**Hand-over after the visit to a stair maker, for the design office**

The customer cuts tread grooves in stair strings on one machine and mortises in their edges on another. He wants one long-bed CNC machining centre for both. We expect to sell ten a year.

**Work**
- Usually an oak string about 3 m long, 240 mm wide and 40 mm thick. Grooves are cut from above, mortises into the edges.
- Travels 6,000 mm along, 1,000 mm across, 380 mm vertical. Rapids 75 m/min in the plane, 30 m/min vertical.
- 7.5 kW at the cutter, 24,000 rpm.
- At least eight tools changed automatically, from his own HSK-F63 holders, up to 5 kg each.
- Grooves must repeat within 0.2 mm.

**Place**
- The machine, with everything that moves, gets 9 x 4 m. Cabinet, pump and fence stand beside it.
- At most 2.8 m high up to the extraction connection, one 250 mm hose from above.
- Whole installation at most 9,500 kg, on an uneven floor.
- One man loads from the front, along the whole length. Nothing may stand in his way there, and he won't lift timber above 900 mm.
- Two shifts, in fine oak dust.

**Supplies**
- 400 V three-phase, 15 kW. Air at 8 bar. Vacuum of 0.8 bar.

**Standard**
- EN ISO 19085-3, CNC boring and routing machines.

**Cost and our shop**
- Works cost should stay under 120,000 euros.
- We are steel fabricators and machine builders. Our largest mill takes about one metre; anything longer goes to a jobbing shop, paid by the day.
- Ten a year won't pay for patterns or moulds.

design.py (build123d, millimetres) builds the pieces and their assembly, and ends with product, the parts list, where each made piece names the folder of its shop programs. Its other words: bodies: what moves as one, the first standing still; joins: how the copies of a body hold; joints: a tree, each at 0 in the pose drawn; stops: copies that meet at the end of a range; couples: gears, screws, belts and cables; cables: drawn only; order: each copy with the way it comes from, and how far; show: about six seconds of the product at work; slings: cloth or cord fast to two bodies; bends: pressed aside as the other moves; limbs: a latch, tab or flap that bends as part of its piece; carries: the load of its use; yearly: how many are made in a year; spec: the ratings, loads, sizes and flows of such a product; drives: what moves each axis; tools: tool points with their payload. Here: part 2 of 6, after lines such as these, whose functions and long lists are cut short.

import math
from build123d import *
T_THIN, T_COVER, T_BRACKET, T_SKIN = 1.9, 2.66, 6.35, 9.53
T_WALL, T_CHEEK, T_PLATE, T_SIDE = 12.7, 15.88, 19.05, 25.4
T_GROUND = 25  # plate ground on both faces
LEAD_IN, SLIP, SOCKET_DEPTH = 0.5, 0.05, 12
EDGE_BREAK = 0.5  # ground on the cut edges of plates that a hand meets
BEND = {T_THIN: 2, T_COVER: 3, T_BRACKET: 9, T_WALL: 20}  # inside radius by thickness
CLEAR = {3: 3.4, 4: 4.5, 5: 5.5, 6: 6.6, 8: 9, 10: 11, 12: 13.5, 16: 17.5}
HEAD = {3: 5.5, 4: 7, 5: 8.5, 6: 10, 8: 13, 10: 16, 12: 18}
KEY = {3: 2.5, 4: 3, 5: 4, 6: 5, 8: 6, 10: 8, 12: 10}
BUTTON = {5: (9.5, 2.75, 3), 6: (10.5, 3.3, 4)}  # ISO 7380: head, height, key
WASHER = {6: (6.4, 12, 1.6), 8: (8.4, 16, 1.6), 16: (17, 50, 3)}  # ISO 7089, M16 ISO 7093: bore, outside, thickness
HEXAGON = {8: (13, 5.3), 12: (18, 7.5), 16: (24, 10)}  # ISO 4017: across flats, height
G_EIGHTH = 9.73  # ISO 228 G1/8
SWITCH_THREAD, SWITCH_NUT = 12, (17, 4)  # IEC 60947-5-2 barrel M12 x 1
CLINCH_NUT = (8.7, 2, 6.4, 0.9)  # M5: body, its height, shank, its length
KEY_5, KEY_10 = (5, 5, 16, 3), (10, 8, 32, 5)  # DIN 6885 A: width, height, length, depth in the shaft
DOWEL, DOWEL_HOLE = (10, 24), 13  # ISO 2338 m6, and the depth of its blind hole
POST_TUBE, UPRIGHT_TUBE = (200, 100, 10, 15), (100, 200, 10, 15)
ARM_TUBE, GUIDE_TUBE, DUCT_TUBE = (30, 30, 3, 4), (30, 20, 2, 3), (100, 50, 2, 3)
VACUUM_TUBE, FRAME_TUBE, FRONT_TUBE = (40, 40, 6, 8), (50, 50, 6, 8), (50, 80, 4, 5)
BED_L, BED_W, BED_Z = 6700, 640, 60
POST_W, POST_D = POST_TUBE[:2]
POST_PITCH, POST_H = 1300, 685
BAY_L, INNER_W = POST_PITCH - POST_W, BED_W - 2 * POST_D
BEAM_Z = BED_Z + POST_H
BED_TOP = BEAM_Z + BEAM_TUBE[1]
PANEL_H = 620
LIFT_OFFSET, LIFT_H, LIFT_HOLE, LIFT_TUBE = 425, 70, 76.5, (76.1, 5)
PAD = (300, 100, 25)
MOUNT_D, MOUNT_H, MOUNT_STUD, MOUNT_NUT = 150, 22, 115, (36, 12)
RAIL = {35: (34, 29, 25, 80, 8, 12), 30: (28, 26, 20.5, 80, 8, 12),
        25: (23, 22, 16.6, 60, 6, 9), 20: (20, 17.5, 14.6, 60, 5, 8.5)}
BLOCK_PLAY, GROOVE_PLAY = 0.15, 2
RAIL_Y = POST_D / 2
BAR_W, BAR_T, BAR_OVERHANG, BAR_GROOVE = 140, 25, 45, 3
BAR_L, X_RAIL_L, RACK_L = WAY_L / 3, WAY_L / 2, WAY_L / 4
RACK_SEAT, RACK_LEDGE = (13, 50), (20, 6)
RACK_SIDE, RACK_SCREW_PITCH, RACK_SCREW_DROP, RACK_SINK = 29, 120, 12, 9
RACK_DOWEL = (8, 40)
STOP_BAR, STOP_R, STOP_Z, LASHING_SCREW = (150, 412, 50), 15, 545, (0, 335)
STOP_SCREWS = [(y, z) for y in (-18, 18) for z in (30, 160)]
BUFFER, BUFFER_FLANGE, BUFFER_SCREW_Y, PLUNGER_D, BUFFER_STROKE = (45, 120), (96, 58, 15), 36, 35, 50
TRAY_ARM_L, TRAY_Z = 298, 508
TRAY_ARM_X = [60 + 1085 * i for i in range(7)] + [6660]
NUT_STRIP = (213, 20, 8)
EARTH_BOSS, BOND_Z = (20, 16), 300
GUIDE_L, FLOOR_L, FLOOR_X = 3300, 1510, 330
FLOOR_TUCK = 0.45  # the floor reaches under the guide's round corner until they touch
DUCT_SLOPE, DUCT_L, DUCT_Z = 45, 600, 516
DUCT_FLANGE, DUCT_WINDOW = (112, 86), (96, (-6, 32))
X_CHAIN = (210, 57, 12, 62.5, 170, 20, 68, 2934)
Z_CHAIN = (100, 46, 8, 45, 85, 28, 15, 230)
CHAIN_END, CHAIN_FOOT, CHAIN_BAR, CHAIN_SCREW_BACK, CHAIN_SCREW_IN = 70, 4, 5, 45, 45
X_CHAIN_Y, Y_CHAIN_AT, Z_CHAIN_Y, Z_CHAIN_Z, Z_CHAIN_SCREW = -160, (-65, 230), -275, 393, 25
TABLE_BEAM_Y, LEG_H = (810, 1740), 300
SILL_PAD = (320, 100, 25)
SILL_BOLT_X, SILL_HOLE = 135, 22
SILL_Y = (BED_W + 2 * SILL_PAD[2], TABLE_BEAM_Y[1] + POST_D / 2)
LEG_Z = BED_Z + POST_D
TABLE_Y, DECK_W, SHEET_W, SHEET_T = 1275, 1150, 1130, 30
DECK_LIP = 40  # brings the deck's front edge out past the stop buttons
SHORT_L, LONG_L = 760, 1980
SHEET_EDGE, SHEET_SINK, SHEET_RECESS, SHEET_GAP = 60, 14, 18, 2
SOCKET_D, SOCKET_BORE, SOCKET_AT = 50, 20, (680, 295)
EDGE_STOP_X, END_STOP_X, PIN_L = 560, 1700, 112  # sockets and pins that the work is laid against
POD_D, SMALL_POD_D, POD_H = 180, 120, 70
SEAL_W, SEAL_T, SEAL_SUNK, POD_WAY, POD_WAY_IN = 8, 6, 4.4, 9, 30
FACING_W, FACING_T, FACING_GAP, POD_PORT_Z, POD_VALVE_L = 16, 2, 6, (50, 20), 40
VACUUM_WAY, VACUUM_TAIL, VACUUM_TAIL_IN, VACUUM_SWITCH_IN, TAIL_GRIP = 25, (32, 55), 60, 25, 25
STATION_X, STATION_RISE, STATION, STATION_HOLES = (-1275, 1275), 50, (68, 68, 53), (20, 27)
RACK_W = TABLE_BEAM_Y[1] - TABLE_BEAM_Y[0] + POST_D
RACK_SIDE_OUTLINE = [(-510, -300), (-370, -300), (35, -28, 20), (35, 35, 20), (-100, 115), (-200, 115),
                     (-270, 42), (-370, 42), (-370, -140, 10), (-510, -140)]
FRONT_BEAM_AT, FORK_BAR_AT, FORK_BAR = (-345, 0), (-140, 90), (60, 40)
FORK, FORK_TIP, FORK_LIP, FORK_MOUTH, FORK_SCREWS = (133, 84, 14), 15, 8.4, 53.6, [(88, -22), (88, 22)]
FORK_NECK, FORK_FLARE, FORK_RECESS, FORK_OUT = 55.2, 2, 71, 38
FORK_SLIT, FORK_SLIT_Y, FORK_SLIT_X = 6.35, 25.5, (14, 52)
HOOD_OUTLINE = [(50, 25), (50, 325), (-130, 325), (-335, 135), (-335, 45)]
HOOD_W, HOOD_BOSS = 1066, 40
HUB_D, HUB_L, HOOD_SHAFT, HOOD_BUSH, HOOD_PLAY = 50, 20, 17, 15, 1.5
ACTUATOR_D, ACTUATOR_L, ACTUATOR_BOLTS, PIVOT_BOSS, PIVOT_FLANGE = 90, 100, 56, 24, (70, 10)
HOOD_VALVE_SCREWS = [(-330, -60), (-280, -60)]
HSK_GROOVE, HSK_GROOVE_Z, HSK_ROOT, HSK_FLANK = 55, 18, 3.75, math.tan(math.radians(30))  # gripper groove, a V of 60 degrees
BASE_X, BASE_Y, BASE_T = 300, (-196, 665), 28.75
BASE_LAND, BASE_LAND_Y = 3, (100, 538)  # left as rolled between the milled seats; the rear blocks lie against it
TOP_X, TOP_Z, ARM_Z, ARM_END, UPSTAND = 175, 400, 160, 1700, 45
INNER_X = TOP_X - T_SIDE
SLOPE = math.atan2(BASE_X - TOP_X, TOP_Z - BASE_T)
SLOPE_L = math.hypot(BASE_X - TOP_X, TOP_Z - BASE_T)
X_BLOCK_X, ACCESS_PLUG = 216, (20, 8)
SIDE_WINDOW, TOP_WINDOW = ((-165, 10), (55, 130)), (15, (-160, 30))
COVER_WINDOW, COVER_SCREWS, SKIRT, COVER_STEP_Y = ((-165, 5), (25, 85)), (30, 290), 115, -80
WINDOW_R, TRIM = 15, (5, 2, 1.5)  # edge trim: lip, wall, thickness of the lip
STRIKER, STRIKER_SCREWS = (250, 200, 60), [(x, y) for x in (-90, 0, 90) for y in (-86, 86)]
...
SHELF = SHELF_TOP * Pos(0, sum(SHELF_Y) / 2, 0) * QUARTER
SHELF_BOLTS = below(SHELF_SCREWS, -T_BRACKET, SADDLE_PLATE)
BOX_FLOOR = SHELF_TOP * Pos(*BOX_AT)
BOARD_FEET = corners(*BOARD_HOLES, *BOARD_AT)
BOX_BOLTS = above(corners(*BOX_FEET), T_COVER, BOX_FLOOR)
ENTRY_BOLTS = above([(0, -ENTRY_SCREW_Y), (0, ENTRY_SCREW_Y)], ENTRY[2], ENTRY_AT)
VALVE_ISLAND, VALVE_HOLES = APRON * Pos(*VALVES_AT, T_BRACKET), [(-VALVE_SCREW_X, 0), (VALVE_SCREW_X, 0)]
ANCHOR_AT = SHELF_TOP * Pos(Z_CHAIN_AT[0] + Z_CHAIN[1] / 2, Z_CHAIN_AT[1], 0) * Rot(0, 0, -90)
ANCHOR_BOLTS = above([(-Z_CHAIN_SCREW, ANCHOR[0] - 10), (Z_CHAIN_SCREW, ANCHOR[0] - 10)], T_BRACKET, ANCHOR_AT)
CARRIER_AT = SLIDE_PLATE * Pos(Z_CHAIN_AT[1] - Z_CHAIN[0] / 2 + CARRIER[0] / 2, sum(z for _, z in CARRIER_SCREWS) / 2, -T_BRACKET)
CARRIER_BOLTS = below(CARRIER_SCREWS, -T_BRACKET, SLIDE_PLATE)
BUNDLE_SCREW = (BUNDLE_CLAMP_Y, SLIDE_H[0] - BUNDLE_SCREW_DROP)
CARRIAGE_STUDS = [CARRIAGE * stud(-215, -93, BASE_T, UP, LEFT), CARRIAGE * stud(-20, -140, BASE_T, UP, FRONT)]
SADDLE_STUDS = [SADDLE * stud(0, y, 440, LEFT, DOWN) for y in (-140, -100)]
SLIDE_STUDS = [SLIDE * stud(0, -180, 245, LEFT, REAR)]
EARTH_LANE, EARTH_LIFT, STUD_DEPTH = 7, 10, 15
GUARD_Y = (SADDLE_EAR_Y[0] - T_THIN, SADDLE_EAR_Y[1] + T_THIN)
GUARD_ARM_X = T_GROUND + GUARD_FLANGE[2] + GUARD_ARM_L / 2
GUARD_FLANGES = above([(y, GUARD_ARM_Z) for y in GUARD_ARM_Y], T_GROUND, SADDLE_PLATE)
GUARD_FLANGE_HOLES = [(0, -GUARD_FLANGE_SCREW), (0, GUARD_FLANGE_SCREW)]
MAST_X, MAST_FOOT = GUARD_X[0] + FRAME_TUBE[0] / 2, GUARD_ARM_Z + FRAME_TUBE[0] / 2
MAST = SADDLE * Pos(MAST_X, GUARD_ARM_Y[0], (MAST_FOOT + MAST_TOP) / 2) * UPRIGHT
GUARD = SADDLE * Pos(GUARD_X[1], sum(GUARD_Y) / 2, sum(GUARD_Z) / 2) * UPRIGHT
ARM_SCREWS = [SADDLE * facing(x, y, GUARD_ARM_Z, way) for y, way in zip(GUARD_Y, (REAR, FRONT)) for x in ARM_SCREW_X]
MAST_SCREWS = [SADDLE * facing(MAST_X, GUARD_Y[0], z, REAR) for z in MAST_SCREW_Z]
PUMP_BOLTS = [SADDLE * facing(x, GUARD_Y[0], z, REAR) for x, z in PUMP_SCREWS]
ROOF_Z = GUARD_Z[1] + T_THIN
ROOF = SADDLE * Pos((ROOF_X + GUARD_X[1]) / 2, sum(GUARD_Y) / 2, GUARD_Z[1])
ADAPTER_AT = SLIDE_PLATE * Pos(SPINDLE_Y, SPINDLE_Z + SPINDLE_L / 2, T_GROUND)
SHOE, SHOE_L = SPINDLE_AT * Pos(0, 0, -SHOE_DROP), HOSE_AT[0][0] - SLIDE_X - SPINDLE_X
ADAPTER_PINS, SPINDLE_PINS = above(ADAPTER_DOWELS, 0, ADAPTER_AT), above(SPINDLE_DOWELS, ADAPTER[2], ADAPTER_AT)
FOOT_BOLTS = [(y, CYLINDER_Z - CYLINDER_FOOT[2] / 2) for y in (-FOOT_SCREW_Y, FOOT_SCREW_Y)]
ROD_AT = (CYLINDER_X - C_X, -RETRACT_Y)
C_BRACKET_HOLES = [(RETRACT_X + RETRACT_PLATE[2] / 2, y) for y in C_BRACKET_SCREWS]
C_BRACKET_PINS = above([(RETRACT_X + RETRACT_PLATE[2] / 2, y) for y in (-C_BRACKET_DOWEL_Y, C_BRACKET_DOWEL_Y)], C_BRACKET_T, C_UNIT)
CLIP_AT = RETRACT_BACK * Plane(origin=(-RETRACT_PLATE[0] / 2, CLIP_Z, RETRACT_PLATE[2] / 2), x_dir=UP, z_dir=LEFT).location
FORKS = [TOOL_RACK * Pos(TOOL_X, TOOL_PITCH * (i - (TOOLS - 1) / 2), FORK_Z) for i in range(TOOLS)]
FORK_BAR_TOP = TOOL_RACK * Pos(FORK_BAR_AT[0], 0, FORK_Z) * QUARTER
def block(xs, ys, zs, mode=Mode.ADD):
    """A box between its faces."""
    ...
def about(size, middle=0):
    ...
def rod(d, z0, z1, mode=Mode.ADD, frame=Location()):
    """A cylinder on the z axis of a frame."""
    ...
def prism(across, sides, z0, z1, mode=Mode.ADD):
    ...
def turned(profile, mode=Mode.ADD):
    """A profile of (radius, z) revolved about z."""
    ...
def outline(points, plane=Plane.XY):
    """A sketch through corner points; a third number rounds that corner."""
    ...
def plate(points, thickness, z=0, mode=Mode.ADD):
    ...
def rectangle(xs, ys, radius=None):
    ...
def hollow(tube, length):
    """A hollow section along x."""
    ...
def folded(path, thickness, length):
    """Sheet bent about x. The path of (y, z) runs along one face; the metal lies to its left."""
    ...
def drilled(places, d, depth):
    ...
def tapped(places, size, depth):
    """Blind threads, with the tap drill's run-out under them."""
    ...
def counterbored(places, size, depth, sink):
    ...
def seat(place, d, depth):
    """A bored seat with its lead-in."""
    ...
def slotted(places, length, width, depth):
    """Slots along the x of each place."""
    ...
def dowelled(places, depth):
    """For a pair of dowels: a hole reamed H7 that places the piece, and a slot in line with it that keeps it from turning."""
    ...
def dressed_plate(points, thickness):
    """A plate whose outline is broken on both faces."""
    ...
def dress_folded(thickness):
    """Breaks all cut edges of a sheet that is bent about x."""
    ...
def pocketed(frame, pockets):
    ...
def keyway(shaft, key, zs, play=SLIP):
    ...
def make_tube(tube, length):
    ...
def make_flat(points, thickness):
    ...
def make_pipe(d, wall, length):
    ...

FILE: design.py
def make_girder_panel(lift_x=None, finished=True):
    """Only its foot stays a free edge: the other three lie in weld seams."""
    with BuildPart() as panel:
        folded([(POST_D - T_SKIN, PANEL_H), (0, PANEL_H), (0, 0)], T_WALL, BAY_L)
        if finished:
            chamfer(panel.edges().filter_by(Axis.X).group_by(Axis.Z)[0], EDGE_BREAK)
        if lift_x:
            drilled([facing(lift_x, 0, LIFT_H, REAR)], LIFT_HOLE, T_WALL)
    return panel.part


def make_left_lift_panel(finished=True):
    return make_girder_panel(-LIFT_OFFSET, finished)


def make_right_lift_panel(finished=True):
    return make_girder_panel(LIFT_OFFSET, finished)


def make_inner_plate():
    with BuildPart() as skin:
        dressed_plate(rectangle(about(BAY_L), (0, POST_H)), T_SKIN)
    return skin.part


def make_inner_lift_plate():
    with BuildPart() as skin:
        dressed_plate(rectangle(about(BAY_L), (0, POST_H)), T_SKIN)
        drilled([Pos(-LIFT_OFFSET, LIFT_H, T_SKIN)], LIFT_HOLE, T_SKIN)
    return skin.part


def make_lifting_tube():
    return make_pipe(*LIFT_TUBE, BED_W)


def make_diaphragm():
    return make_flat(rectangle(about(INNER_W), (0, BEAM_Z - LEG_Z)), T_WALL)


def make_end_plate():
    with BuildPart() as end:
        dressed_plate(rectangle(about(BED_W), (0, BED_TOP - BED_Z)), T_WALL)
    return end.part


def make_foot_pad():
    with BuildPart() as pad:
        Box(*PAD, align=HANGING)
        drilled([Pos()], 24, PAD[2])
    return pad.part


def make_rail_bar():
    edge = -RAIL_Y - BAR_OVERHANG
    with BuildPart() as bar:
        block(about(BAR_L), (edge, edge + BAR_W), (0, BAR_T))
        # The rail is screwed against the groove's outer shoulder.
        block(about(BAR_L), (-RAIL[35][0] / 2, RAIL[35][0] / 2 + GROOVE_PLAY), (BAR_T - BAR_GROOVE, BAR_T), CUT)
        drilled(above(rail_holes(35, BAR_L), BAR_T), 8, BAR_T)
    return bar.part


def make_rack_seat():
    """The rack is screwed to its milled face and up against its ledge."""
    (depth, height), (reach, ledge) = RACK_SEAT, RACK_LEDGE
    top = RACK_SCREW_DROP + ledge
    with BuildPart() as bar:
        block(about(RACK_L), (top - height, top), (0, reach))
        block(about(RACK_L), (top - height, RACK_SCREW_DROP), (depth, reach), CUT)
        drilled(above(RACK_SCREWS, depth), 8, depth)
        drilled(above(RACK_DOWELS, depth), RACK_DOWEL[0], depth)  # drilled and reamed H7 through the aligned rack, for ISO 2338 m6
    return bar.part


def make_end_stop():
    width, height, thickness = STOP_BAR
    with BuildPart() as stop:
        plate([(-width / 2, 0), (width / 2, 0), (width / 2, height, STOP_R), (-width / 2, height, STOP_R)], thickness)
        drilled(above(STOP_SCREWS, thickness), CLEAR[12], thickness)
        drilled(above([LASHING_SCREW], thickness), 12, thickness)  # for the screw that holds the carriage's transport strap
    return stop.part


def make_tray_arm():
    with BuildPart() as arm:
        hollow(ARM_TUBE, TRAY_ARM_L)
        drilled(above([(X_CHAIN_Y + TRAY_ARM_L / 2 + y, 0) for _, y in TRAY_HOLES], ARM_TUBE[1] / 2), CLEAR[6], ARM_TUBE[2])
    return arm.part


def make_nut_strip():
    """Lies against the top wall of a tray arm, which is too thin for a thread, and is welded at the arm's mouth."""
    mouth = -TRAY_ARM_L - X_CHAIN_Y
    with BuildPart() as strip:
        block((mouth, mouth + NUT_STRIP[0]), about(NUT_STRIP[1]), (-NUT_STRIP[2], 0))
        drilled(above([(y, 0) for _, y in TRAY_HOLES]), 6, NUT_STRIP[2])
    return strip.part


def make_earth_boss():
    """Welded on; its face and its thread are kept bare of paint."""
    with BuildPart() as boss:
        rod(EARTH_BOSS[0], 0, EARTH_BOSS[1])
        rod(6, 0, EARTH_BOSS[1], CUT)
    return boss.part


def make_chain_guide():
    return make_tube(GUIDE_TUBE, GUIDE_L)


def make_tray_floor():
    with BuildPart() as floor:
        dressed_plate(rectangle((0, FLOOR_L), (GUIDE_TUBE[0] - FLOOR_TUCK - TRAY_ARM_L - X_CHAIN_Y, -X_CHAIN_Y)), T_THIN)
        drilled(above(TRAY_HOLES, T_THIN, Pos(TRAY_ARM_X[3] - FLOOR_X - FLOOR_L, 0)), CLEAR[6], T_THIN)
    return floor.part


def make_duct_flange():
    with BuildPart() as flange:
        plate(rectangle(about(DUCT_FLANGE[0]), about(DUCT_FLANGE[1]), 5), T_BRACKET)
        plate(rectangle(about(DUCT_WINDOW[0]), DUCT_WINDOW[1], 3), T_BRACKET, mode=CUT)
    return flange.part


def make_supply_duct():
    with BuildPart() as duct:
        with BuildSketch(Plane.YZ.offset(DUCT_L)):
            RectangleRounded(*DUCT_TUBE[:2], DUCT_TUBE[3])
            RectangleRounded(DUCT_TUBE[0] - 2 * DUCT_TUBE[2], DUCT_TUBE[1] - 2 * DUCT_TUBE[2], DUCT_TUBE[3] - DUCT_TUBE[2], mode=CUT)
        extrude(amount=-DUCT_L - DUCT_TUBE[1])
        split(bisect_by=Plane.YZ.rotated((0, -DUCT_SLOPE, 0)))
    return duct.part


# ======== Table ========

def make_sill_pad():
    with BuildPart() as pad:
        Box(*SILL_PAD, align=STANDING)
        drilled(above([(-SILL_BOLT_X, 0), (SILL_BOLT_X, 0)], SILL_PAD[2]), 16, SILL_PAD[2])
    return pad.part


def make_sill_flange():
    with BuildPart() as flange:
        Box(*SILL_PAD, align=STANDING)
        drilled(above([(-SILL_BOLT_X, 0), (SILL_BOLT_X, 0)], SILL_PAD[2]), SILL_HOLE, SILL_PAD[2])  # 3 of play each way
    return flange.part


def make_sill():
    with BuildPart() as sill:
        hollow(POST_TUBE, SILL_Y[1] - SILL_Y[0])
        # Room for the levelling screw
        drilled([facing(TABLE_BEAM_Y[1] - sum(SILL_Y) / 2, 0, -POST_D / 2, DOWN)], 25, POST_TUBE[2])
    return sill.part


def make_table_leg():
    return make_tube(POST_TUBE, LEG_H)


def make_rear_table_beam():
    return make_tube(UPRIGHT_TUBE, BED_L / 2)


def make_front_table_beam():
    with BuildPart() as beam:
        hollow(UPRIGHT_TUBE, BED_L / 2)
        drilled(within(STATION_FACES + [VACUUM_BUTTON_FACE], above(corners(*STATION_HOLES))), 4, UPRIGHT_TUBE[2])
    return beam.part


def make_tube_cap():
    return make_flat(rectangle(about(POST_W - 10), about(POST_D - 10), 10), T_BRACKET)


def make_joist():
    return make_tube(UPRIGHT_TUBE, TABLE_BEAM_Y[1] - TABLE_BEAM_Y[0] - POST_D)


def make_deck(length):
    with BuildPart() as deck:
        dressed_plate(rectangle(about(length), (-DECK_W / 2, DECK_W / 2 + DECK_LIP)), T_PLATE)
        drilled(above(sheet_holes(length), T_PLATE), 8, T_PLATE)
    return deck.part


def make_short_deck():
    return make_deck(SHORT_L)


def make_long_deck():
    return make_deck(LONG_L)


def make_table_sheet(length):
    with BuildPart() as sheet:
        plate(rectangle(about(length - SHEET_GAP), about(SHEET_W)), SHEET_T)
        drilled(above(sheet_holes(length), SHEET_T), CLEAR[8], SHEET_T)
        drilled(above(sheet_holes(length), SHEET_T), SHEET_RECESS, SHEET_SINK)
        for x, y in sheet_sockets(length):
            seat(Pos(x, y, SHEET_T), SOCKET_D, SHEET_T)
    return sheet.part


def make_short_sheet():
    return make_table_sheet(SHORT_L)


def make_long_sheet():
    return make_table_sheet(LONG_L)


def make_stop_socket():
    """Takes a stop pin or a clamp's spigot; bonded into the sheet with 0.1 of play."""
    r, bore = SOCKET_D / 2 - 0.05, SOCKET_BORE / 2
    with BuildPart() as socket:
        turned([(bore, 0), (r - 1, 0), (r, 1), (r, SHEET_T), (bore + 1, SHEET_T), (bore, SHEET_T - 1)])
    return socket.part


def make_stop_pin():
    """Drops into a socket and stands on the deck; it ends below the middle of the work."""
    r = (SOCKET_BORE - SLIP) / 2
    with BuildPart() as pin:
        turned([(0, 0), (r - 1, 0), (r, 1), (r, PIN_L - 1), (r - 1, PIN_L), (0, PIN_L)])
    return pin.part


def vacuum_line(i):
    hollow(VACUUM_TUBE, VACUUM_L[i])
    drilled(VACUUM_PORTS[i] + [SWITCH_PORTS[i]], G_EIGHTH, VACUUM_TUBE[2])
    drilled([VACUUM_INLETS[i]], VACUUM_WAY, VACUUM_TUBE[2])


def make_vacuum_rail():
    with BuildPart() as rail:
        vacuum_line(0)
    return rail.part


def make_pod_rail():
    with BuildPart() as rail:
        vacuum_line(1)
    return rail.part


def make_vacuum_cap():
    return make_flat(rectangle(about(VACUUM_TUBE[0] - 2), about(VACUUM_TUBE[1] - 2), 3), T_BRACKET)


def make_vacuum_tail():
    r, length, neck, bore = VACUUM_TAIL[0] / 2, VACUUM_TAIL[1], VACUUM_WAY / 2 - 0.1, 10
    with BuildPart() as tail:
        turned([(bore, -3), (neck, -3), (neck, 0), (r, 0), (r, length - 6), (r - 2, length), (bore, length)])
    return tail.part


def make_pod(d):
    """A vacuum pod with two circuits: the lower one holds it on the table all the time, the upper one clamps the work."""
    r, ledge, low, high = d / 2, d / 2 - SEAL_W, FACING_T, POD_H - FACING_T
    with BuildPart() as pod:
        turned([(0, low), (ledge, low), (ledge, SEAL_SUNK), (r, SEAL_SUNK), (r, POD_H - SEAL_SUNK),
                (ledge, POD_H - SEAL_SUNK), (ledge, high), (0, high)])
        drilled(above([(0, POD_WAY_IN - r)], high) + below([(0, POD_WAY_IN - r)], low), POD_WAY, POD_PORT_Z[1] - low + POD_WAY / 2 + 1)
        drilled(within(pod_ports(d), [Pos(0, 0, 2)]), 18, 2)
        drilled(pod_ports(d), G_EIGHTH, 10)
        drilled(pod_ports(d), 8.8, POD_WAY_IN - 2)
    return pod.part


def make_large_pod():
    return make_pod(POD_D)


def make_small_pod():
    return make_pod(SMALL_POD_D)


def make_large_pod_seal():
    return make_pipe(POD_D, SEAL_W - 0.2, SEAL_T)


def make_small_pod_seal():
    return make_pipe(SMALL_POD_D, SEAL_W - 0.2, SEAL_T)


def make_pod_facing(d):
    """A friction ring that the work and the pod bear on; its gap lets the vacuum out to the seal."""
    outside = d - 2 * SEAL_W - 1
    with BuildPart() as ring:
        rod(outside, 0, FACING_T)
        rod(outside - 2 * FACING_W, 0, FACING_T, CUT)
        block(about(FACING_GAP), (-d / 2, 0), (0, FACING_T), CUT)
    return ring.part


def make_large_pod_facing():
    return make_pod_facing(POD_D)


def make_small_pod_facing():
    return make_pod_facing(SMALL_POD_D)


# ======== Tool rack ========

def make_rack_side():
    with BuildPart() as side:
        dressed_plate(RACK_SIDE_OUTLINE, T_WALL)
        drilled([Pos(0, 0, T_WALL)], PIVOT_BOSS, T_WALL)  # reamed H7
        drilled(above(bolt_circle(ACTUATOR_BOLTS, 4, 45) + HOOD_VALVE_SCREWS, T_WALL), 6, T_WALL)
    return side.part


def make_rack_beam():
    return make_tube(FRONT_TUBE, RACK_W)


def make_fork_bar():
    with BuildPart() as bar:
        Box(RACK_W, *FORK_BAR, align=HANGING)
        tapped(seen_from(FORK_BAR_TOP, within(FORKS, above(FORK_SCREWS))), 6, 14)
    return bar.part


def fork_mouth(out):
    """One side of the mouth, from the tip inward: a little narrower than the holder's groove, and flared to lead it in."""
    pinch = math.sqrt(FORK_NECK ** 2 - FORK_MOUTH ** 2) / 2
    flare = FORK_FLARE / (FORK_TIP - pinch)
    return [(x, FORK_MOUTH / 2 - (x + pinch) * flare + out * math.hypot(1, flare)) for x in (-FORK_TIP - 1, 1 - pinch)]


def make_tool_fork(finished=True):
    """Its lip has the V of the gripper groove of DIN 69893."""
    (length, width, thickness), bevel = FORK, (FORK_LIP - HSK_ROOT) / 2
    levels = [(0, bevel / HSK_FLANK), (bevel, 0), (FORK_LIP - bevel, 0), (FORK_LIP, bevel / HSK_FLANK)] if finished else [(0, 0), (FORK_LIP, 0)]
    mouths = [outline(fork_mouth(out) + [(x, -y) for x, y in fork_mouth(out)[::-1]], Plane.XY.offset(z)) for z, out in levels]
    with BuildPart() as fork:
        plate(rectangle((-FORK_TIP, length - FORK_TIP), about(width), 3), thickness)
        turned([(0, 0), *[(FORK_NECK / 2 + out, z) for z, out in levels], (0, FORK_LIP)], CUT)
        loft(mouths, ruled=True, mode=CUT)
        rod(FORK_RECESS, FORK_LIP, thickness, CUT)
        block((-FORK_TIP, 0), about(FORK_RECESS), (FORK_LIP, thickness), CUT)
        drilled(above(FORK_SCREWS, thickness), CLEAR[6], thickness)
        if finished:  # the slits make each jaw a spring
            slotted(above([(sum(FORK_SLIT_X) / 2, y) for y in (-FORK_SLIT_Y, FORK_SLIT_Y)], thickness),
                    FORK_SLIT_X[1] - FORK_SLIT_X[0] + FORK_SLIT, FORK_SLIT, thickness)
    return fork.part


def make_rack_hood(finished=True):
    """Its two long edges stay free; its ends are welded to the cheeks."""
    with BuildPart() as hood:
        folded(HOOD_OUTLINE, T_THIN, HOOD_W - 2 * T_THIN)
        if finished:
            chamfer([edge for level in hood.edges().filter_by(Axis.X).group_by(Axis.Z)[:2] for edge in level], EDGE_BREAK)
    return hood.part


def make_hood_cheek():
    edge = [HOOD_OUTLINE[0]] + [(*p, BEND[T_THIN] + T_THIN) for p in HOOD_OUTLINE[1:-1]] + [HOOD_OUTLINE[-1]]
    with BuildPart() as cheek:
        dressed_plate(edge + [(-HOOD_BOSS, -HOOD_BOSS, 30), (HOOD_OUTLINE[0][0], -HOOD_BOSS, 30)], T_THIN)
        rod(PIVOT_BOSS + 5, 0, T_THIN, CUT)
    return cheek.part


def make_hood_hub():
    with BuildPart() as hub:
        rod(HUB_D, 0, HUB_L)
        rod(HOOD_SHAFT, 0, HUB_L, CUT)
        keyway(HOOD_SHAFT, KEY_5, (0, HUB_L))
    return hub.part


def make_hood_pivot():
    flange, boss, shaft, reach = PIVOT_FLANGE[0] / 2, (PIVOT_BOSS - SLIP) / 2, HOOD_BUSH / 2 - 0.04, (HOOD_W - RACK_W) / 2
    with BuildPart() as pivot:
        turned([(0, -PIVOT_FLANGE[1]), (flange, -PIVOT_FLANGE[1]), (flange, 0), (boss, 0), (boss, reach - HOOD_PLAY), (shaft, reach - HOOD_PLAY),
                (shaft, reach + HUB_L - 1), (shaft - 1, reach + HUB_L), (0, reach + HUB_L)])
        drilled(above(bolt_circle(ACTUATOR_BOLTS, 4, 45)), CLEAR[6], PIVOT_FLANGE[1])
    return pivot.part


# ======== Carriage and arm ========

def make_carriage_base():
    with BuildPart() as base:
        plate(rectangle((-BASE_X, BASE_X), BASE_Y), BASE_T)
        plate(rectangle((-BASE_X, BASE_X), BASE_LAND_Y), BASE_LAND, -BASE_LAND)
        drilled(seen_from(CARRIAGE, block_screws(35, X_BLOCKS, BASE_T)), CLEAR[10], BASE_T)
        drilled(above(DRIVE_FLANGE_SCREWS, BASE_T) + above(STRIKER_SCREWS, BASE_T, Pos(0, BED_W / 2)), 12, BASE_T + BASE_LAND)
        drilled(above([(x, BED_W / 2) for x in (-X_SWITCH_X, X_SWITCH_X)], BASE_T), SWITCH_THREAD, BASE_T + BASE_LAND)
        tapped(above(DISTRIBUTOR_SCREWS, BASE_T, Pos(*DISTRIBUTOR_AT)), 5, 12)
        tapped(seen_from(CARRIAGE, CHAIN_BRACKET_BOLTS, T_BRACKET), 8, 18)
        tapped(seen_from(CARRIAGE, CARRIAGE_STUDS), 6, STUD_DEPTH)
    return base.part


def make_rear_wall():
    with BuildPart() as wall:
        dressed_plate([(-BASE_X, 0), (BASE_X, 0), (BASE_X, BASE_T), (TOP_X, TOP_Z), (-TOP_X, TOP_Z), (-BASE_X, BASE_T)], T_PLATE)
        tapped(seen_from(REAR_WALL, LEFT_COVER_SCREWS[:2] + RIGHT_COVER_SCREWS[:2], T_COVER), 6, 16)
    return wall.part


def side_plate(top):
    """One side of the carriage and its arm, with a window for the cables."""
    dressed_plate([(BASE_Y[0], BASE_T), (BASE_Y[1], BASE_T), (BASE_Y[1], ARM_Z), (ARM_END, ARM_Z), (ARM_END, top), (BASE_Y[0], top)], T_SIDE)
    plate(rectangle(*SIDE_WINDOW, 15), T_SIDE, mode=CUT)


def make_left_side():
    with BuildPart() as side:
        side_plate(TOP_Z)
    return side.part


def make_right_side():
    with BuildPart() as side:
        side_plate(TOP_Z + UPSTAND)
        drilled(seen_from(RIGHT_SIDE, set_feet(0), EAR_T), 8, T_SIDE)
        pocketed(RIGHT_SIDE, foot_pockets(0))
        drilled(above(Y_SWITCHES, T_SIDE), SWITCH_THREAD, T_SIDE)
    return side.part


def make_arm_top():
    notch, (near, far) = TOP_WINDOW
    with BuildPart() as top:
        dressed_plate([(-INNER_X, BASE_Y[0]), (INNER_X, BASE_Y[0]), (INNER_X, ARM_END), (-INNER_X, ARM_END),
                       (-INNER_X, far), (notch, far, 15), (notch, near, 15), (-INNER_X, near)], T_PLATE)
        drilled(seen_from(TOP_PLATE, Y_CHAIN_FEET[0], CHAIN_FOOT), 6, T_PLATE)
        drilled(seen_from(TOP_PLATE, block_screws(35, X_BLOCKS[4:], TOP_Z)), ACCESS_PLUG[0], T_PLATE)  # over the screws of the middle block
    return top.part


def make_arm_floor():
    return make_flat(rectangle((-INNER_X, INNER_X), (0, ARM_END - BASE_Y[1])), T_PLATE)


def make_bulkhead():
    height = TOP_Z - T_PLATE - BASE_T
    with BuildPart() as bulkhead:
        plate(rectangle((-INNER_X, INNER_X), (0, height)), T_PLATE)
        drilled([Pos(0, height / 2, T_PLATE)], 120, T_PLATE)  # cable way
    return bulkhead.part


def make_arm_rib():
    height = TOP_Z - ARM_Z - 2 * T_PLATE
    with BuildPart() as rib:
        plate(rectangle((-INNER_X, INNER_X), (0, height)), T_PLATE)
        drilled([Pos(0, height / 2, T_PLATE)], 60, T_PLATE)  # cable way
    return rib.part


def make_arm_cap():
    return make_flat(rectangle((-INNER_X, INNER_X), (0, TOP_Z - ARM_Z - 2 * T_PLATE)), T_PLATE)


def make_cover_rib(side, length, frame, screws):
    """A gusset under the front edge of a slope cover."""
    foot, rise = BASE_X - TOP_X, length * math.cos(SLOPE)
    with BuildPart() as rib:
        plate([(0, 0), (side * foot, 0), (side * (foot - length * math.sin(SLOPE)), rise), (0, rise)], T_PLATE)
        tapped(seen_from(frame, screws, T_COVER), 6, 16)
    return rib.part

def make_left_rib():
    return make_cover_rib(-1, SLOPE_L - 40, LEFT_RIB, LEFT_COVER_SCREWS[2:])


def make_right_rib():
    return make_cover_rib(1, SKIRT, RIGHT_RIB, RIGHT_COVER_SCREWS[2:])


def make_left_cover():
    with BuildPart() as cover:
        dressed_plate(rectangle((REAR_Y, BASE_Y[1]), (0, SLOPE_L)), T_COVER)
        plate(rectangle(*COVER_WINDOW, WINDOW_R), T_COVER, mode=CUT)
        drilled(above(LEFT_COVER_HOLES, T_COVER), CLEAR[6], T_COVER)
    return cover.part


def make_right_cover():
    with BuildPart() as cover:
        # Low where the saddle passes
        dressed_plate([(REAR_Y, 0), (BASE_Y[1], 0), (BASE_Y[1], SKIRT), (COVER_STEP_Y, SKIRT, 15), (COVER_STEP_Y, SLOPE_L), (REAR_Y, SLOPE_L)], T_COVER)
        drilled(above(RIGHT_COVER_HOLES, T_COVER), CLEAR[6], T_COVER)
    return cover.part


def rail_seat(size, length, section, groove, depth):
    """A bar with a groove and threads for a profile rail."""
    width, height = section
    block(about(length), about(width), (0, height))
    block(about(length), (-RAIL[size][0] / 2, RAIL[size][0] / 2 + GROOVE_PLAY), (height - groove, height), CUT)
    tapped(above(rail_holes(size, length), height - groove), RAIL[size][4], depth)


def make_y_rail_seat():
    with BuildPart() as bar:
        rail_seat(30, Y_RAIL_L, Y_SEAT, Y_GROOVE, 19)
    return bar.part


def make_striker():
    """Carries two buffers in each end."""
    with BuildPart() as striker:
        Box(*STRIKER, align=HANGING)
        counterbored(below(STRIKER_SCREWS, -STRIKER[2]), 12, STRIKER[2], 13)
        for face in within(BUFFER_FACES, [Pos(0, 0, -BUFFER_FLANGE[2])]):
            seat(face, BUFFER[0], BUFFER[1] + 1)
            tapped(above(BUFFER_HOLES, 0, face), 8, 16)
    return striker.part


def make_chain_bracket():
    x, z, length, width = CHAIN_BRACKET_HOLE
    with BuildPart() as bracket:
        folded([(0, CHAIN_BRACKET_DROP + BASE_T - 1), (0, -T_BRACKET), (CHAIN_BRACKET_L, -T_BRACKET)], T_BRACKET, X_CHAIN[0])
        slotted([Pos(x, 0, z) * XZ], length, width, T_BRACKET)  # way for the X motor's cables
        drilled(seen_from(CHAIN_BRACKET, CHAIN_BRACKET_BOLTS), CLEAR[8], T_BRACKET)
        drilled(seen_from(CHAIN_BRACKET, X_CHAIN_FEET[1], CHAIN_FOOT), 6, T_BRACKET)
    return bracket.part


def make_curtain_hanger():
    with BuildPart() as hanger:
        Box(CURTAIN_L, HANGER, HANGER, align=HANGING)
        drilled(above(row(CURTAIN_L, CURTAIN_SCREW_PITCH)), 6, HANGER)
    return hanger.part


def make_curtain():
    top = -HANGER / 2
    with BuildPart() as curtain:
        block(about(CURTAIN_L), (top, top + CURTAIN_DROP), (0, CURTAIN_T))
        with Locations(*[(x, HANGER + CURTAIN_DROP / 2) for x, _ in row(CURTAIN_L - STRIP_W, STRIP_W)]):
            Box(3, CURTAIN_DROP, 4 * CURTAIN_T, mode=CUT)
        drilled(above(row(CURTAIN_L, CURTAIN_SCREW_PITCH), CURTAIN_T), CLEAR[6], CURTAIN_T)
    return curtain.part


def make_curtain_bar():
    with BuildPart() as bar:
        Box(CURTAIN_L, HANGER, CLAMP_BAR_T, align=STANDING)
        drilled(above(row(CURTAIN_L, CURTAIN_SCREW_PITCH), CLAMP_BAR_T), CLEAR[6], CLAMP_BAR_T)
    return bar.part


# ======== X drive housing ========

def make_drive_flange():
    """Its top is faced in the welded housing, square to the gearbox's seat on the drive plate."""
    xs, ys, thickness = DRIVE_FLANGE
    with BuildPart() as flange:
        block(xs, ys, (-thickness, 0))
        drilled(above(DRIVE_FLANGE_SCREWS), CLEAR[12], thickness)
    return flange.part


def jack_threads():
    tapped([facing(x, -DRIVE_H, T_CHEEK / 2, REAR) for x in (-JACK_SCREW_X, JACK_SCREW_X)], 8, 18)


def make_drive_plate():
    """The gearbox slides up its fork and its four slots until the pinion meshes."""
    fork = GEARBOX_BOSS + 2
    with BuildPart() as drive:
        plate(rectangle(about(DRIVE_W), (-DRIVE_H, -DRIVE_FLANGE[2])), T_CHEEK)
        block(about(fork), (-DRIVE_H, PINION_Z), (0, T_CHEEK), CUT)
        drilled([Pos(0, PINION_Z, T_CHEEK)], fork, T_CHEEK)
        slotted(within(above(corners(*GEARBOX_SCREWS, y=PINION_Z), T_CHEEK), [QUARTER]), CLEAR[8] + MESH_SET, CLEAR[8], T_CHEEK)
        jack_threads()
    return drive.part


def make_drive_cheek():
    with BuildPart() as cheek:
        plate(rectangle(about(DRIVE_W), (-DRIVE_H, 0)), T_CHEEK)
        jack_threads()
    return cheek.part


def make_jack_plate():
    with BuildPart() as jack:
        Box(DRIVE_W, *JACK_BAR, align=HANGING)
        drilled(above(JACK_SCREWS), CLEAR[8], JACK_BAR[1])
        drilled([Pos()], 12, JACK_BAR[1])
    return jack.part


def make_pinion_guard():
    """A sleeve on the gearbox's boss, cut back under the rack and its seat."""
    (d, low, high), (hollow_d, floor), bore = PINION_GUARD, GUARD_HOLLOW, GEARBOX_BOSS / 2 + SLIP
    with BuildPart() as guard:
        turned([(bore, low), (d / 2, low), (d / 2, high), (hollow_d / 2, high), (hollow_d / 2, floor), (bore, floor)])
        for z, y in GUARD_STEPS:
            block(about(d), (-d, -y), (z, high), CUT)
        drilled([GUARD_SCREW], 5, d / 2 - bore + 1)
        drilled([LUBRICATOR_PORT], G_EIGHTH, (d - hollow_d) / 2 + 1)
    return guard.part


# ======== Ball screw housings, the same for Y and Z ========

def housing_body(z, length):
    half, ear, foot = SERVO / 2, EAR_T - CENTRE_H, -CENTRE_H - FOOT_POCKET[1]
    plate([(foot, -HOUSING_EAR), (ear, -HOUSING_EAR), (ear, -half, 8.5), (half, -half, 4), (half, half, 4),
           (ear, half, 8.5), (ear, HOUSING_EAR), (foot, HOUSING_EAR)], length, z)


def make_fixed_housing():
    with BuildPart() as housing:
        housing_body(-FIXED_L, FIXED_L - CAP_GAP)
        rod(SHOULDER_BORE, -FIXED_L, 0, CUT)
        seat(Pos(0, 0, -CAP_GAP), BEARING_D, 2 * BEARING_W - CAP_GAP)  # H7 for a pair of 7205, which stands proud for the cap to clamp
        seat(Pos(0, 0, -FIXED_L) * FLIP, LANTERN_SPIGOT[0], LANTERN_SPIGOT[1] + 0.5)
        tapped(above(bolt_circle(CAP_BOLTS, 4), -CAP_GAP), 6, 17)
        drilled(above(SERVO_HOLES), CLEAR[6], FIXED_L)
        drilled(FIXED_FEET, CLEAR[8], EAR_T + FOOT_POCKET[1])
    return housing.part


def make_floating_housing():
    with BuildPart() as housing:
        housing_body(0, FLOATING_L)
        rod(CAP_BORE, 0, FLOATING_L, CUT)
        seat(Pos(0, 0, FLOATING_L), BEARING_D, FLOATING_L - FLOAT_GAP + 2)  # H7: a 6205 floats in it
        drilled(FLOATING_FEET, CLEAR[8], EAR_T + FOOT_POCKET[1])
    return housing.part


def make_bearing_cap():
    r, bore = CAP_D / 2, CAP_BORE / 2
    with BuildPart() as cap:
        turned([(bore, 0), (r, 0), (r, CAP_T - 1), (r - 1, CAP_T), (bore, CAP_T)])
        counterbored(above(bolt_circle(CAP_BOLTS, 4), CAP_T), 6, CAP_T, CAP_SINK)
    return cap.part


def make_lantern():
    with BuildPart() as lantern:
        plate(rectangle(about(SERVO), about(SERVO), 4), LANTERN_L)
        rod(LANTERN_SPIGOT[0] - SLIP, LANTERN_L, LANTERN_L + LANTERN_SPIGOT[1])
        rod(LANTERN_BORE, 0, LANTERN_L + LANTERN_SPIGOT[1], CUT)
        seat(FLIP, SERVO_PILOT, 4)  # the servo's pilot
        tapped(above(SERVO_HOLES, LANTERN_L) + below(SERVO_HOLES), 6, 17)
        # Ways for a key to the coupling's clamp screws
        drilled([facing(SERVO / 2, CLAMP_X, COUPLING_GAP + z, RIGHT) for z in COUPLING_CLAMPS], ACCESS, SERVO / 2 - 8)
    return lantern.part


def make_nut_housing(nut, housing):
    length, half, seat_h = housing[:3]
    with BuildPart() as body:
        block((-NUT_HOUSING_BACK, seat_h), (-half, half), (0, length))
        seat(FLIP, nut[2], length)
        tapped(below(nut_holes(nut)), nut[8], 2 * nut[8] + 1)
        tapped(housing_feet(housing), 8, 16)
    return body.part


def make_y_nut_housing():
    return make_nut_housing(Y_NUT, Y_HOUSING)


def make_z_nut_housing():
    return make_nut_housing(Z_NUT, Z_HOUSING)


# ======== Saddle and what stands on it ========

def make_saddle():
    (foot, wing, top), (rear, front), (low, high) = SADDLE_Z, SADDLE_EAR_Y, SADDLE_EAR_Z
    with BuildPart() as saddle:
        dressed_plate([(SADDLE_WING, foot), (SADDLE_HALF, foot), (SADDLE_HALF, low, 10), (front, low), (front, high), (SADDLE_HALF, high, 10),
                       (SADDLE_HALF, top), (-SADDLE_HALF, top), (-SADDLE_HALF, wing, 10), (SADDLE_WING, wing), (SADDLE_WING, high, 10),
                       (rear, high), (rear, low), (SADDLE_WING, low, 10)], T_GROUND)
        counterbored(seen_from(SADDLE_PLATE, block_screws(30, Y_BLOCKS), -T_GROUND), 8, T_GROUND, Y_BLOCK_SINK)
        counterbored(seen_from(SADDLE_PLATE, within([Y_NUT_AT], housing_feet(Y_HOUSING)), -T_GROUND), 8, T_GROUND, 9)
        counterbored(seen_from(SADDLE_PLATE, within(Z_RIBS, below([(x, 0) for x in RIB_SCREWS], -T_GROUND))), 10, T_GROUND, 11)
        drilled(seen_from(SADDLE_PLATE, set_feet(1), EAR_T), 8, T_GROUND)
        drilled(seen_from(SADDLE_PLATE, within(GUARD_FLANGES, above(GUARD_FLANGE_HOLES))), 8, T_GROUND)
        drilled(above(SHELF_SCREWS, T_GROUND), 8, T_GROUND)
        pocketed(SADDLE_PLATE, foot_pockets(1))
        drilled(above(Z_SWITCHES, T_GROUND), SWITCH_THREAD, T_GROUND)
        drilled(seen_from(SADDLE_PLATE, Y_BLOCK_PINS + RIB_PINS), DOWEL[0], T_GROUND)  # reamed H7
        tapped(seen_from(SADDLE_PLATE, SADDLE_STUDS), 6, STUD_DEPTH)
    return saddle.part


def make_z_rail_rib():
    with BuildPart() as rib:
        rail_seat(25, Z_RAIL_L, Z_RIB, Z_GROOVE, 14)
        tapped(below([(x, 0) for x in RIB_SCREWS]), 10, 24)
        dowelled(below([(x, 0) for x in RIB_DOWELS]), DOWEL_HOLE)
    return rib.part


def make_shelf(finished=True):
    width = SHELF_Y[1] - SHELF_Y[0]
    with BuildPart() as shelf:
        folded([(SHELF_L, 0), (0, 0), (0, -SHELF_LEG)], T_BRACKET, width)
        # Cut away where the C motor's cables hang
        block((-width / 2, SHELF_CUT[1] - sum(SHELF_Y) / 2), (0, SHELF_CUT[0]), (-SHELF_LEG, 0), CUT)
        if finished:
            dress_folded(T_BRACKET)
        drilled(seen_from(SHELF, SHELF_BOLTS), CLEAR[8], T_BRACKET)
        screws = seen_from(SHELF, Y_CHAIN_FEET[1] + BOX_BOLTS + ANCHOR_BOLTS + ENTRY_BOLTS)
        drilled(above([(s.position.X, s.position.Y) for s in screws]), 6, T_BRACKET)
    return shelf.part


def make_shelf_web():
    x, y, nick = WEB[0] / 2, WEB[1] / 2, 14
    return make_flat([(-x, -y), (x, -y), (x, y - nick), (x - nick, y), (-x, y)], T_BRACKET)


def make_apron():
    with BuildPart() as apron:
        plate(rectangle(about(WEB[0]), (-WEB[1] / 2, WEB[1] / 2 + T_BRACKET + APRON_RISE), 5), T_BRACKET)
        drilled(above(FILTER_SCREWS, T_BRACKET) + above(VALVE_HOLES, T_BRACKET, Pos(*VALVES_AT)), 6, T_BRACKET)
    return apron.part


def make_junction_box():
    length, (half, height) = BOX[0] - 2 * BOX_GAP, (BOX[1] / 2, BOX[2])
    with BuildPart() as box:
        folded([(BOX_LIP - half, height), (-half, height), (-half, 0), (half, 0), (half, height), (half - BOX_LIP, height)], T_COVER, length)
        inlet = outline(rectangle(about(BOX_INLET[0]), about(BOX_INLET[1], BOX_INLET[2]), INLET_R), Plane.XZ.offset(-half))
        extrude(inlet, T_COVER, dir=REAR, mode=CUT)
        drilled([facing(x, -half, z, REAR) for x, z in BOX_GROMMETS], GROMMET[0], T_COVER)
        drilled(seen_from(BOX_FLOOR, BOX_BOLTS), CLEAR[6], T_COVER)
        drilled(above(BOARD_FEET, T_COVER), STANDOFF[0], T_COVER)
        drilled(above(corners(*BOX_SCREWS), height), CLINCH_NUT[2], T_COVER)
    return box.part


def make_junction_lid():
    half, top = BOX[0] / 2, BOX[2] + T_THIN
    with BuildPart() as lid:
        folded([(half, 1), (half, top), (-half, top), (-half, 1)], T_THIN, BOX[1])
        block(about(BOX_OUTLET[0]), (-half, T_THIN - half), (0, BOX_OUTLET[1]), CUT)
        drilled(above(corners(*BOX_SCREWS[::-1]), top), CLEAR[5], T_THIN)
    return lid.part


def make_lid_seal():
    """Bonded into each end of the lid, and squeezed against the end of the box."""
    (_, width, height), (rim, thickness) = BOX, BOX_SEAL
    with BuildPart() as seal:
        plate(rectangle(about(width), (0, height)), thickness)
        plate(rectangle(about(width - 2 * rim), (rim, height - rim)), thickness, mode=CUT)
    return seal.part


def make_io_board():
    with BuildPart() as board:
        Box(*BOARD, align=STANDING)
        drilled(above(corners(*BOARD_HOLES), BOARD[2]), 3.2, BOARD[2])
    return board.part


def make_chain_anchor():
    with BuildPart() as anchor:
        folded([(0, ANCHOR[1]), (0, 0), (ANCHOR[0], 0)], T_BRACKET, Z_CHAIN[0])
        drilled(seen_from(ANCHOR_AT, ANCHOR_BOLTS), CLEAR[6], T_BRACKET)
        drilled(seen_from(ANCHOR_AT, Z_CHAIN_FEET[0], CHAIN_FOOT), 6, T_BRACKET)
    return anchor.part


# ======== Guard and extraction ========

def make_guard_flange():
    with BuildPart() as flange:
        Box(*GUARD_FLANGE, align=STANDING)
        drilled(above(GUARD_FLANGE_HOLES, GUARD_FLANGE[2]), CLEAR[8], GUARD_FLANGE[2])
    return flange.part


def make_guard_arm():
    with BuildPart() as arm:
        hollow(FRAME_TUBE, GUARD_ARM_L)
        drilled([facing(x - GUARD_ARM_X, -FRAME_TUBE[0] / 2, 0, REAR) for x in ARM_SCREW_X], 6, FRAME_TUBE[2])
    return arm.part


def make_mast():
    with BuildPart() as mast:
        hollow(FRAME_TUBE, MAST_TOP - MAST_FOOT)
        drilled(seen_from(MAST, MAST_SCREWS, T_THIN), 6, FRAME_TUBE[2])
    return mast.part


def make_mast_stay():
    length, width, thickness = STAY
    with BuildPart() as stay:
        block((-STAY_BACK, length - STAY_BACK), about(width), (0, thickness))
        drilled(above([(x, 0) for x in STAY_SCREWS], thickness), 8, thickness)
    return stay.part


def make_guard(finished=True):
    depth, half = GUARD_X[1] - GUARD_X[0], (GUARD_Y[1] - GUARD_Y[0]) / 2
    with BuildPart() as guard:
        folded([(-depth, -half), (0, -half), (0, half), (-depth, half)], T_THIN, GUARD_Z[1] - GUARD_Z[0])
        if finished:
            dress_folded(T_THIN)
        drilled(seen_from(GUARD, ARM_SCREWS + MAST_SCREWS + PUMP_BOLTS), CLEAR[6], T_THIN)
    return guard.part


def make_guard_roof():
    with BuildPart() as roof:
        dressed_plate(rectangle(about(GUARD_X[1] - ROOF_X), about(GUARD_Y[1] - GUARD_Y[0]), BEND[T_THIN] + T_THIN), T_THIN)
        drilled(seen_from(ROOF, above(HOSE_AT, ROOF_Z, SADDLE)), SPIGOT_D + 0.3, T_THIN)
    return roof.part


def make_hose_spigot():
    return make_pipe(SPIGOT_D, SPIGOT_WALL, SPIGOT_DROP + SPIGOT_L)


def make_suction_sleeve():
    return make_pipe(SPIGOT_D, SPIGOT_WALL, SLEEVE_L)


def make_suction_pipe():
    return make_pipe(PIPE_D, SPIGOT_WALL, PIPE_L)


def shoe_outline(length, radius, z):
    with BuildSketch(Plane.XY.offset(z)) as sketch:
        with Locations((length / 2, 0)):
            SlotCenterToCenter(length, 2 * radius)
    return sketch.sketch


def make_dust_shoe():
    """Slides over the spindle's nose: it rides on the work by its own weight, and is lifted for a tool change."""
    with BuildPart() as shoe:
        extrude(shoe_outline(SHOE_L, SHOE_R, 0), -SHOE_H)
        extrude(shoe_outline(SHOE_L, SHOE_R - SHOE_WALL, -SHOE_TOP), SHOE_TOP - SHOE_H, mode=CUT)
        drilled([Pos()], NOSE_D + 2, SHOE_TOP)
        drilled([Pos(SHOE_L, 0)], PIPE_D - 2 * SPIGOT_WALL, SHOE_TOP)
        drilled([Pos(SHOE_L, 0)], PIPE_D + 0.2, PIPE_SEAT)
        drilled(above(SHOE_SCREWS), CLEAR[6], SHOE_TOP)
    return shoe.part


def make_side_hood():
    """A cup round one cutter of the side spindle, with its suction port beside the motor."""
    with BuildPart() as hood:
        extrude(shoe_outline(CUP_L, CUP_R, 0), CUP_H)
        extrude(shoe_outline(CUP_L, CUP_R - CUP_WALL, CUP_BACK), CUP_H - CUP_BACK, mode=CUT)
        rod(SIDE_NOSE[0] + 0.5, 0, CUP_BACK, CUT)
        drilled(below([(CUP_L, 0)]), SIDE_HOSE_D - 2 * ELBOW_WALL, CUP_BACK)
        drilled(below([(CUP_L, 0)]), SIDE_HOSE_D + 0.2, ELBOW_SEAT)
        drilled(below(bolt_circle(CUP_BOLTS, 4, 45)), CLEAR[5], CUP_BACK)
    return hood.part


# ======== Z slide and C unit ========

def make_z_slide():
    (rear, step, front), (high, low) = SLIDE_Y, SLIDE_H
    with BuildPart() as slide:
        dressed_plate([(rear, 0), (front, 0), (front, low), (step, low, 20), (step, high), (rear, high)], T_GROUND)
        counterbored(seen_from(SLIDE_PLATE, block_screws(25, Z_BLOCKS), -T_GROUND), 6, T_GROUND, 7)
        counterbored(seen_from(SLIDE_PLATE, within([Z_NUT_AT], housing_feet(Z_HOUSING)), -T_GROUND), 8, T_GROUND, 9)
        counterbored(below(FOOT_BOLTS), 8, T_GROUND, 9)
        tapped(seen_from(SLIDE_PLATE, within(RETRACT_RAILS, above(rail_holes(20, RETRACT_RAIL_L)))), 5, 13)
        drilled(seen_from(SLIDE_PLATE, above(ADAPTER_SCREWS, 0, ADAPTER_AT)), 8, T_GROUND)
        drilled(seen_from(SLIDE_PLATE, Z_BLOCK_PINS + RAIL_PINS + ADAPTER_PINS), DOWEL[0], T_GROUND)  # reamed H7
        tapped(below(CARRIER_SCREWS) + seen_from(SLIDE_PLATE, SLIDE_STUDS), 6, STUD_DEPTH)
        tapped(below([BUNDLE_SCREW]) + above(DISTRIBUTOR_SCREWS, T_GROUND, Pos(*SLIDE_DISTRIBUTOR)), 5, 13)
    return slide.part


def make_chain_carrier():
    with BuildPart() as carrier:
        plate(rectangle(about(CARRIER[0]), about(CARRIER[1]), 5), T_BRACKET)
        drilled(seen_from(CARRIER_AT, CARRIER_BOLTS), CLEAR[6], T_BRACKET)
        drilled(seen_from(CARRIER_AT, Z_CHAIN_FEET[1], CHAIN_FOOT), 6, T_BRACKET)
    return carrier.part


def make_spindle_adapter():
    with BuildPart() as adapter:
        Box(*ADAPTER, align=STANDING)
        drilled(above(ADAPTER_SCREWS, ADAPTER[2]), CLEAR[8], ADAPTER[2])
        counterbored(below(SPINDLE_SCREWS), 8, ADAPTER[2], 9)
        for pair in (ADAPTER_DOWELS, SPINDLE_DOWELS):
            dowelled(above(pair, ADAPTER[2]), ADAPTER[2])
    return adapter.part


def make_cylinder_foot():
    length, width, thickness = CYLINDER_FOOT
    back = T_GROUND - CYLINDER_X
    with BuildPart() as foot:
        block((back, back + length), about(width), (-thickness, 0))
        seat(Pos(), CYLINDER_COLLAR, thickness)
        counterbored(below(corners(CYLINDER_SCREWS, CYLINDER_SCREWS), -thickness), 8, thickness, 9)
        tapped([facing(back, y, -thickness / 2, LEFT) for y, _ in FOOT_BOLTS], 8, 16)
    return foot.part


def make_retract_plate():
    width, height, thickness = RETRACT_PLATE
    with BuildPart() as carrier:
        block(about(width), (0, height), (0, thickness))
        block(about(SPINE[0]), (0, height), (-SPINE[1], 0))  # stiffens it between the blocks
        counterbored(seen_from(RETRACT_BACK, block_screws(20, RETRACT_BLOCKS, thickness)), 5, thickness, RETRACT_SINK)
        tapped([facing(y, 0, thickness / 2, REAR) for y in C_BRACKET_SCREWS], 8, 21)
        drilled(seen_from(RETRACT_BACK, within(C_BRACKET_PINS, [FLIP])), DOWEL[0], DOWEL_HOLE)  # reamed H7
        tapped(seen_from(RETRACT_BACK, [CLIP_AT]), 5, 12)
    return carrier.part

def make_c_bracket():
    half, back, neck, tip = RETRACT_PLATE[0] / 2, ROD_AT[0] - ROD_EAR, ROD_AT[0] + ROD_EAR, ROD_AT[1] + ROD_EAR
    relief = ROLLER[2] + 2
    with BuildPart() as bracket:
        plate([(back, -half, 4), (C_BRACKET_NOSE, -half, 20), (C_BRACKET_NOSE, half, 20), (neck, half, 10),
               (neck, tip, 12), (back, tip, 12)], C_BRACKET_T)
        seat(FLIP, ROLLER[1], ROLLER[2])  # H7 for the crossed roller bearing's outer ring
        rod(ROLLER_TRACK + 8, 0, relief, CUT)
        seat(Pos(0, 0, C_BRACKET_T), REDUCER_PILOT, C_BRACKET_T)
        tapped(below(bolt_circle(ROLLER_BOLTS[1], 8, 22.5), ROLLER[2]), 5, 12)
        counterbored(below(bolt_circle(REDUCER_BOLTS, 4, 45), relief), 6, C_BRACKET_T - relief, 7)
        counterbored(below(C_BRACKET_HOLES), 8, C_BRACKET_T, 9)
        drilled([Pos(*ROD_AT, C_BRACKET_T)], ROD_BUSH[0] + ROD_FLOAT, C_BRACKET_T)
        dowelled(seen_from(C_UNIT, C_BRACKET_PINS), DOWEL_HOLE)
    return bracket.part


def make_c_hub():
    """Slips into the crossed roller bearing, and is screwed to the reducer's output flange over the spacer."""
    flange, under, boss, top = C_HUB[0] / 2, -C_HUB[1], C_HUB[2] / 2, C_HUB[3]
    spigot, pilot, low = (ROLLER[0] - 0.02) / 2, (C_HUB_PILOT[0] - SLIP) / 2, -C_HUB[1] - C_HUB_PILOT[1]
    nose, tip = (OUTPUT_PILOT[0] - SLIP) / 2, top + C_SPACER_T + OUTPUT_PILOT[1]
    with BuildPart() as hub:
        turned([(0, low), (pilot - LEAD_IN, low), (pilot, low + LEAD_IN), (pilot, under), (flange, under), (flange, 0), (spigot, 0),
                (spigot, ROLLER[2] - 1), (spigot - 1, ROLLER[2]), (boss, ROLLER[2]), (boss, top - 1), (boss - 1, top),
                (nose, top), (nose, tip - LEAD_IN), (nose - LEAD_IN, tip), (0, tip)])
        counterbored(below(bolt_circle(OUTPUT_BOLTS, 8, 22.5), low), 6, top - low, 7)
        drilled(above(bolt_circle(ROLLER_BOLTS[0], 8, 22.5)), CLEAR[5], C_HUB[1])
    return hub.part


def make_c_spacer():
    """Ground at assembly to the measured gap within 0.01, so that the hub's screws don't strain the bearing against the reducer's."""
    with BuildPart() as spacer:
        rod(C_HUB[2], 0, C_SPACER_T)
        drilled([Pos(0, 0, C_SPACER_T)], C_SPACER_BORE, C_SPACER_T)
        drilled(above(bolt_circle(OUTPUT_BOLTS, 8, 22.5), C_SPACER_T), CLEAR[6], C_SPACER_T)
    return spacer.part


def make_cradle():
    with BuildPart() as cradle:
        Box(*CRADLE, align=STANDING)
        seat(Pos(0, 0, CRADLE[2]), C_HUB_PILOT[0], C_HUB_PILOT[1] + 0.5)
        counterbored(below(bolt_circle(ROLLER_BOLTS[0], 8, 22.5)), 5, CRADLE[2], 6)
        counterbored(above(corners(*CRADLE_SCREWS), CRADLE[2]), 8, CRADLE[2], 9)
    return cradle.part


# ======== Bought parts ========

def make_screw(standard, size, length):
    with BuildPart() as screw:
        rod(size, -length, 0)
        if standard == "ISO4762":
            rod(HEAD[size], 0, size)
            prism(KEY[size], 6, size / 2, size, CUT)
        elif standard == "ISO4026":
            prism(size / 2, 6, -size / 2, 0, CUT)
        elif standard == "ISO7380":
            d, height, key = BUTTON[size]
            with BuildSketch(Plane.XZ):
                with BuildLine():
                    Polyline((0.28 * d, height), (0, height), (0, 0), (d / 2, 0), (d / 2, 0.4))
                    RadiusArc((d / 2, 0.4), (0.28 * d, height), -0.55 * d)
                make_face()
            revolve(axis=Axis.Z)
            prism(key, 6, height / 3, height, CUT)
        else:
            prism(HEXAGON[size][0], 6, 0, HEXAGON[size][1])
    return screw.part


def make_nut(size, across, height):
    with BuildPart() as nut:
        prism(across, 6, 0, height)
        rod(size, 0, height, CUT)
    return nut.part


def make_washer(size):
    bore, outside, thickness = WASHER[size]
    return make_pipe(outside, (outside - bore) / 2, thickness)


def make_clinch_nut():
    body, height, shank, length = CLINCH_NUT
    with BuildPart() as nut:
        turned([(2.5, -length), (shank / 2, -length), (shank / 2, 0), (body / 2, 0), (body / 2, height), (2.5, height)])
    return nut.part


def make_dowel(d, length):
    r, tip = d / 2, d / 10
    with BuildPart() as dowel:
        turned([(0, 0), (r - tip, 0), (r, tip), (r, length - tip), (r - tip, length), (0, length)])
    return dowel.part


def make_access_plug():
    r, length = ACCESS_PLUG[0] / 2, ACCESS_PLUG[1]
    with BuildPart() as plug:
        turned([(0, 0), (r + 0.1, 0), (r + 0.1, 2 - length), (r - 0.5, -length), (r - 2, -length), (r - 2, -2), (0, -2)])
    return plug.part


def make_key(key):
    width, height, length, _ = key
    with BuildPart() as feather:
        with BuildSketch():
            SlotOverall(length, width)
        extrude(amount=height)
        chamfer(feather.edges().filter_by(Axis.Z, reverse=True), 0.5 if width > 8 else 0.3)
    return feather.part


def make_levelling_mount():
    r = MOUNT_D / 2
    with BuildPart() as mount:
        turned([(0, 0), (r, 0), (r, MOUNT_H - 8), (r - 20, MOUNT_H - 6), (12, MOUNT_H - 6), (12, MOUNT_STUD), (0, MOUNT_STUD)])
        prism(MOUNT_NUT[0], 6, MOUNT_H - 6, MOUNT_H)
    return mount.part


def make_end_buffer():
    """The barrel of a hydraulic buffer, with its flange's face at z = 0."""
    thickness = BUFFER_FLANGE[2]
    with BuildPart() as buffer:
        plate(rectangle(about(BUFFER_FLANGE[0]), about(BUFFER_FLANGE[1]), 6), thickness, -thickness)
        rod(BUFFER[0] - 0.1, -thickness - BUFFER[1], -thickness)
        rod(PLUNGER_D + 0.1, -BUFFER_STROKE, 0, CUT)
        rod(PLUNGER_D + 3.1, -2 * BUFFER_STROKE - 10, -BUFFER_STROKE, CUT)
        counterbored(above(BUFFER_HOLES), 8, thickness, 9)
    return buffer.part
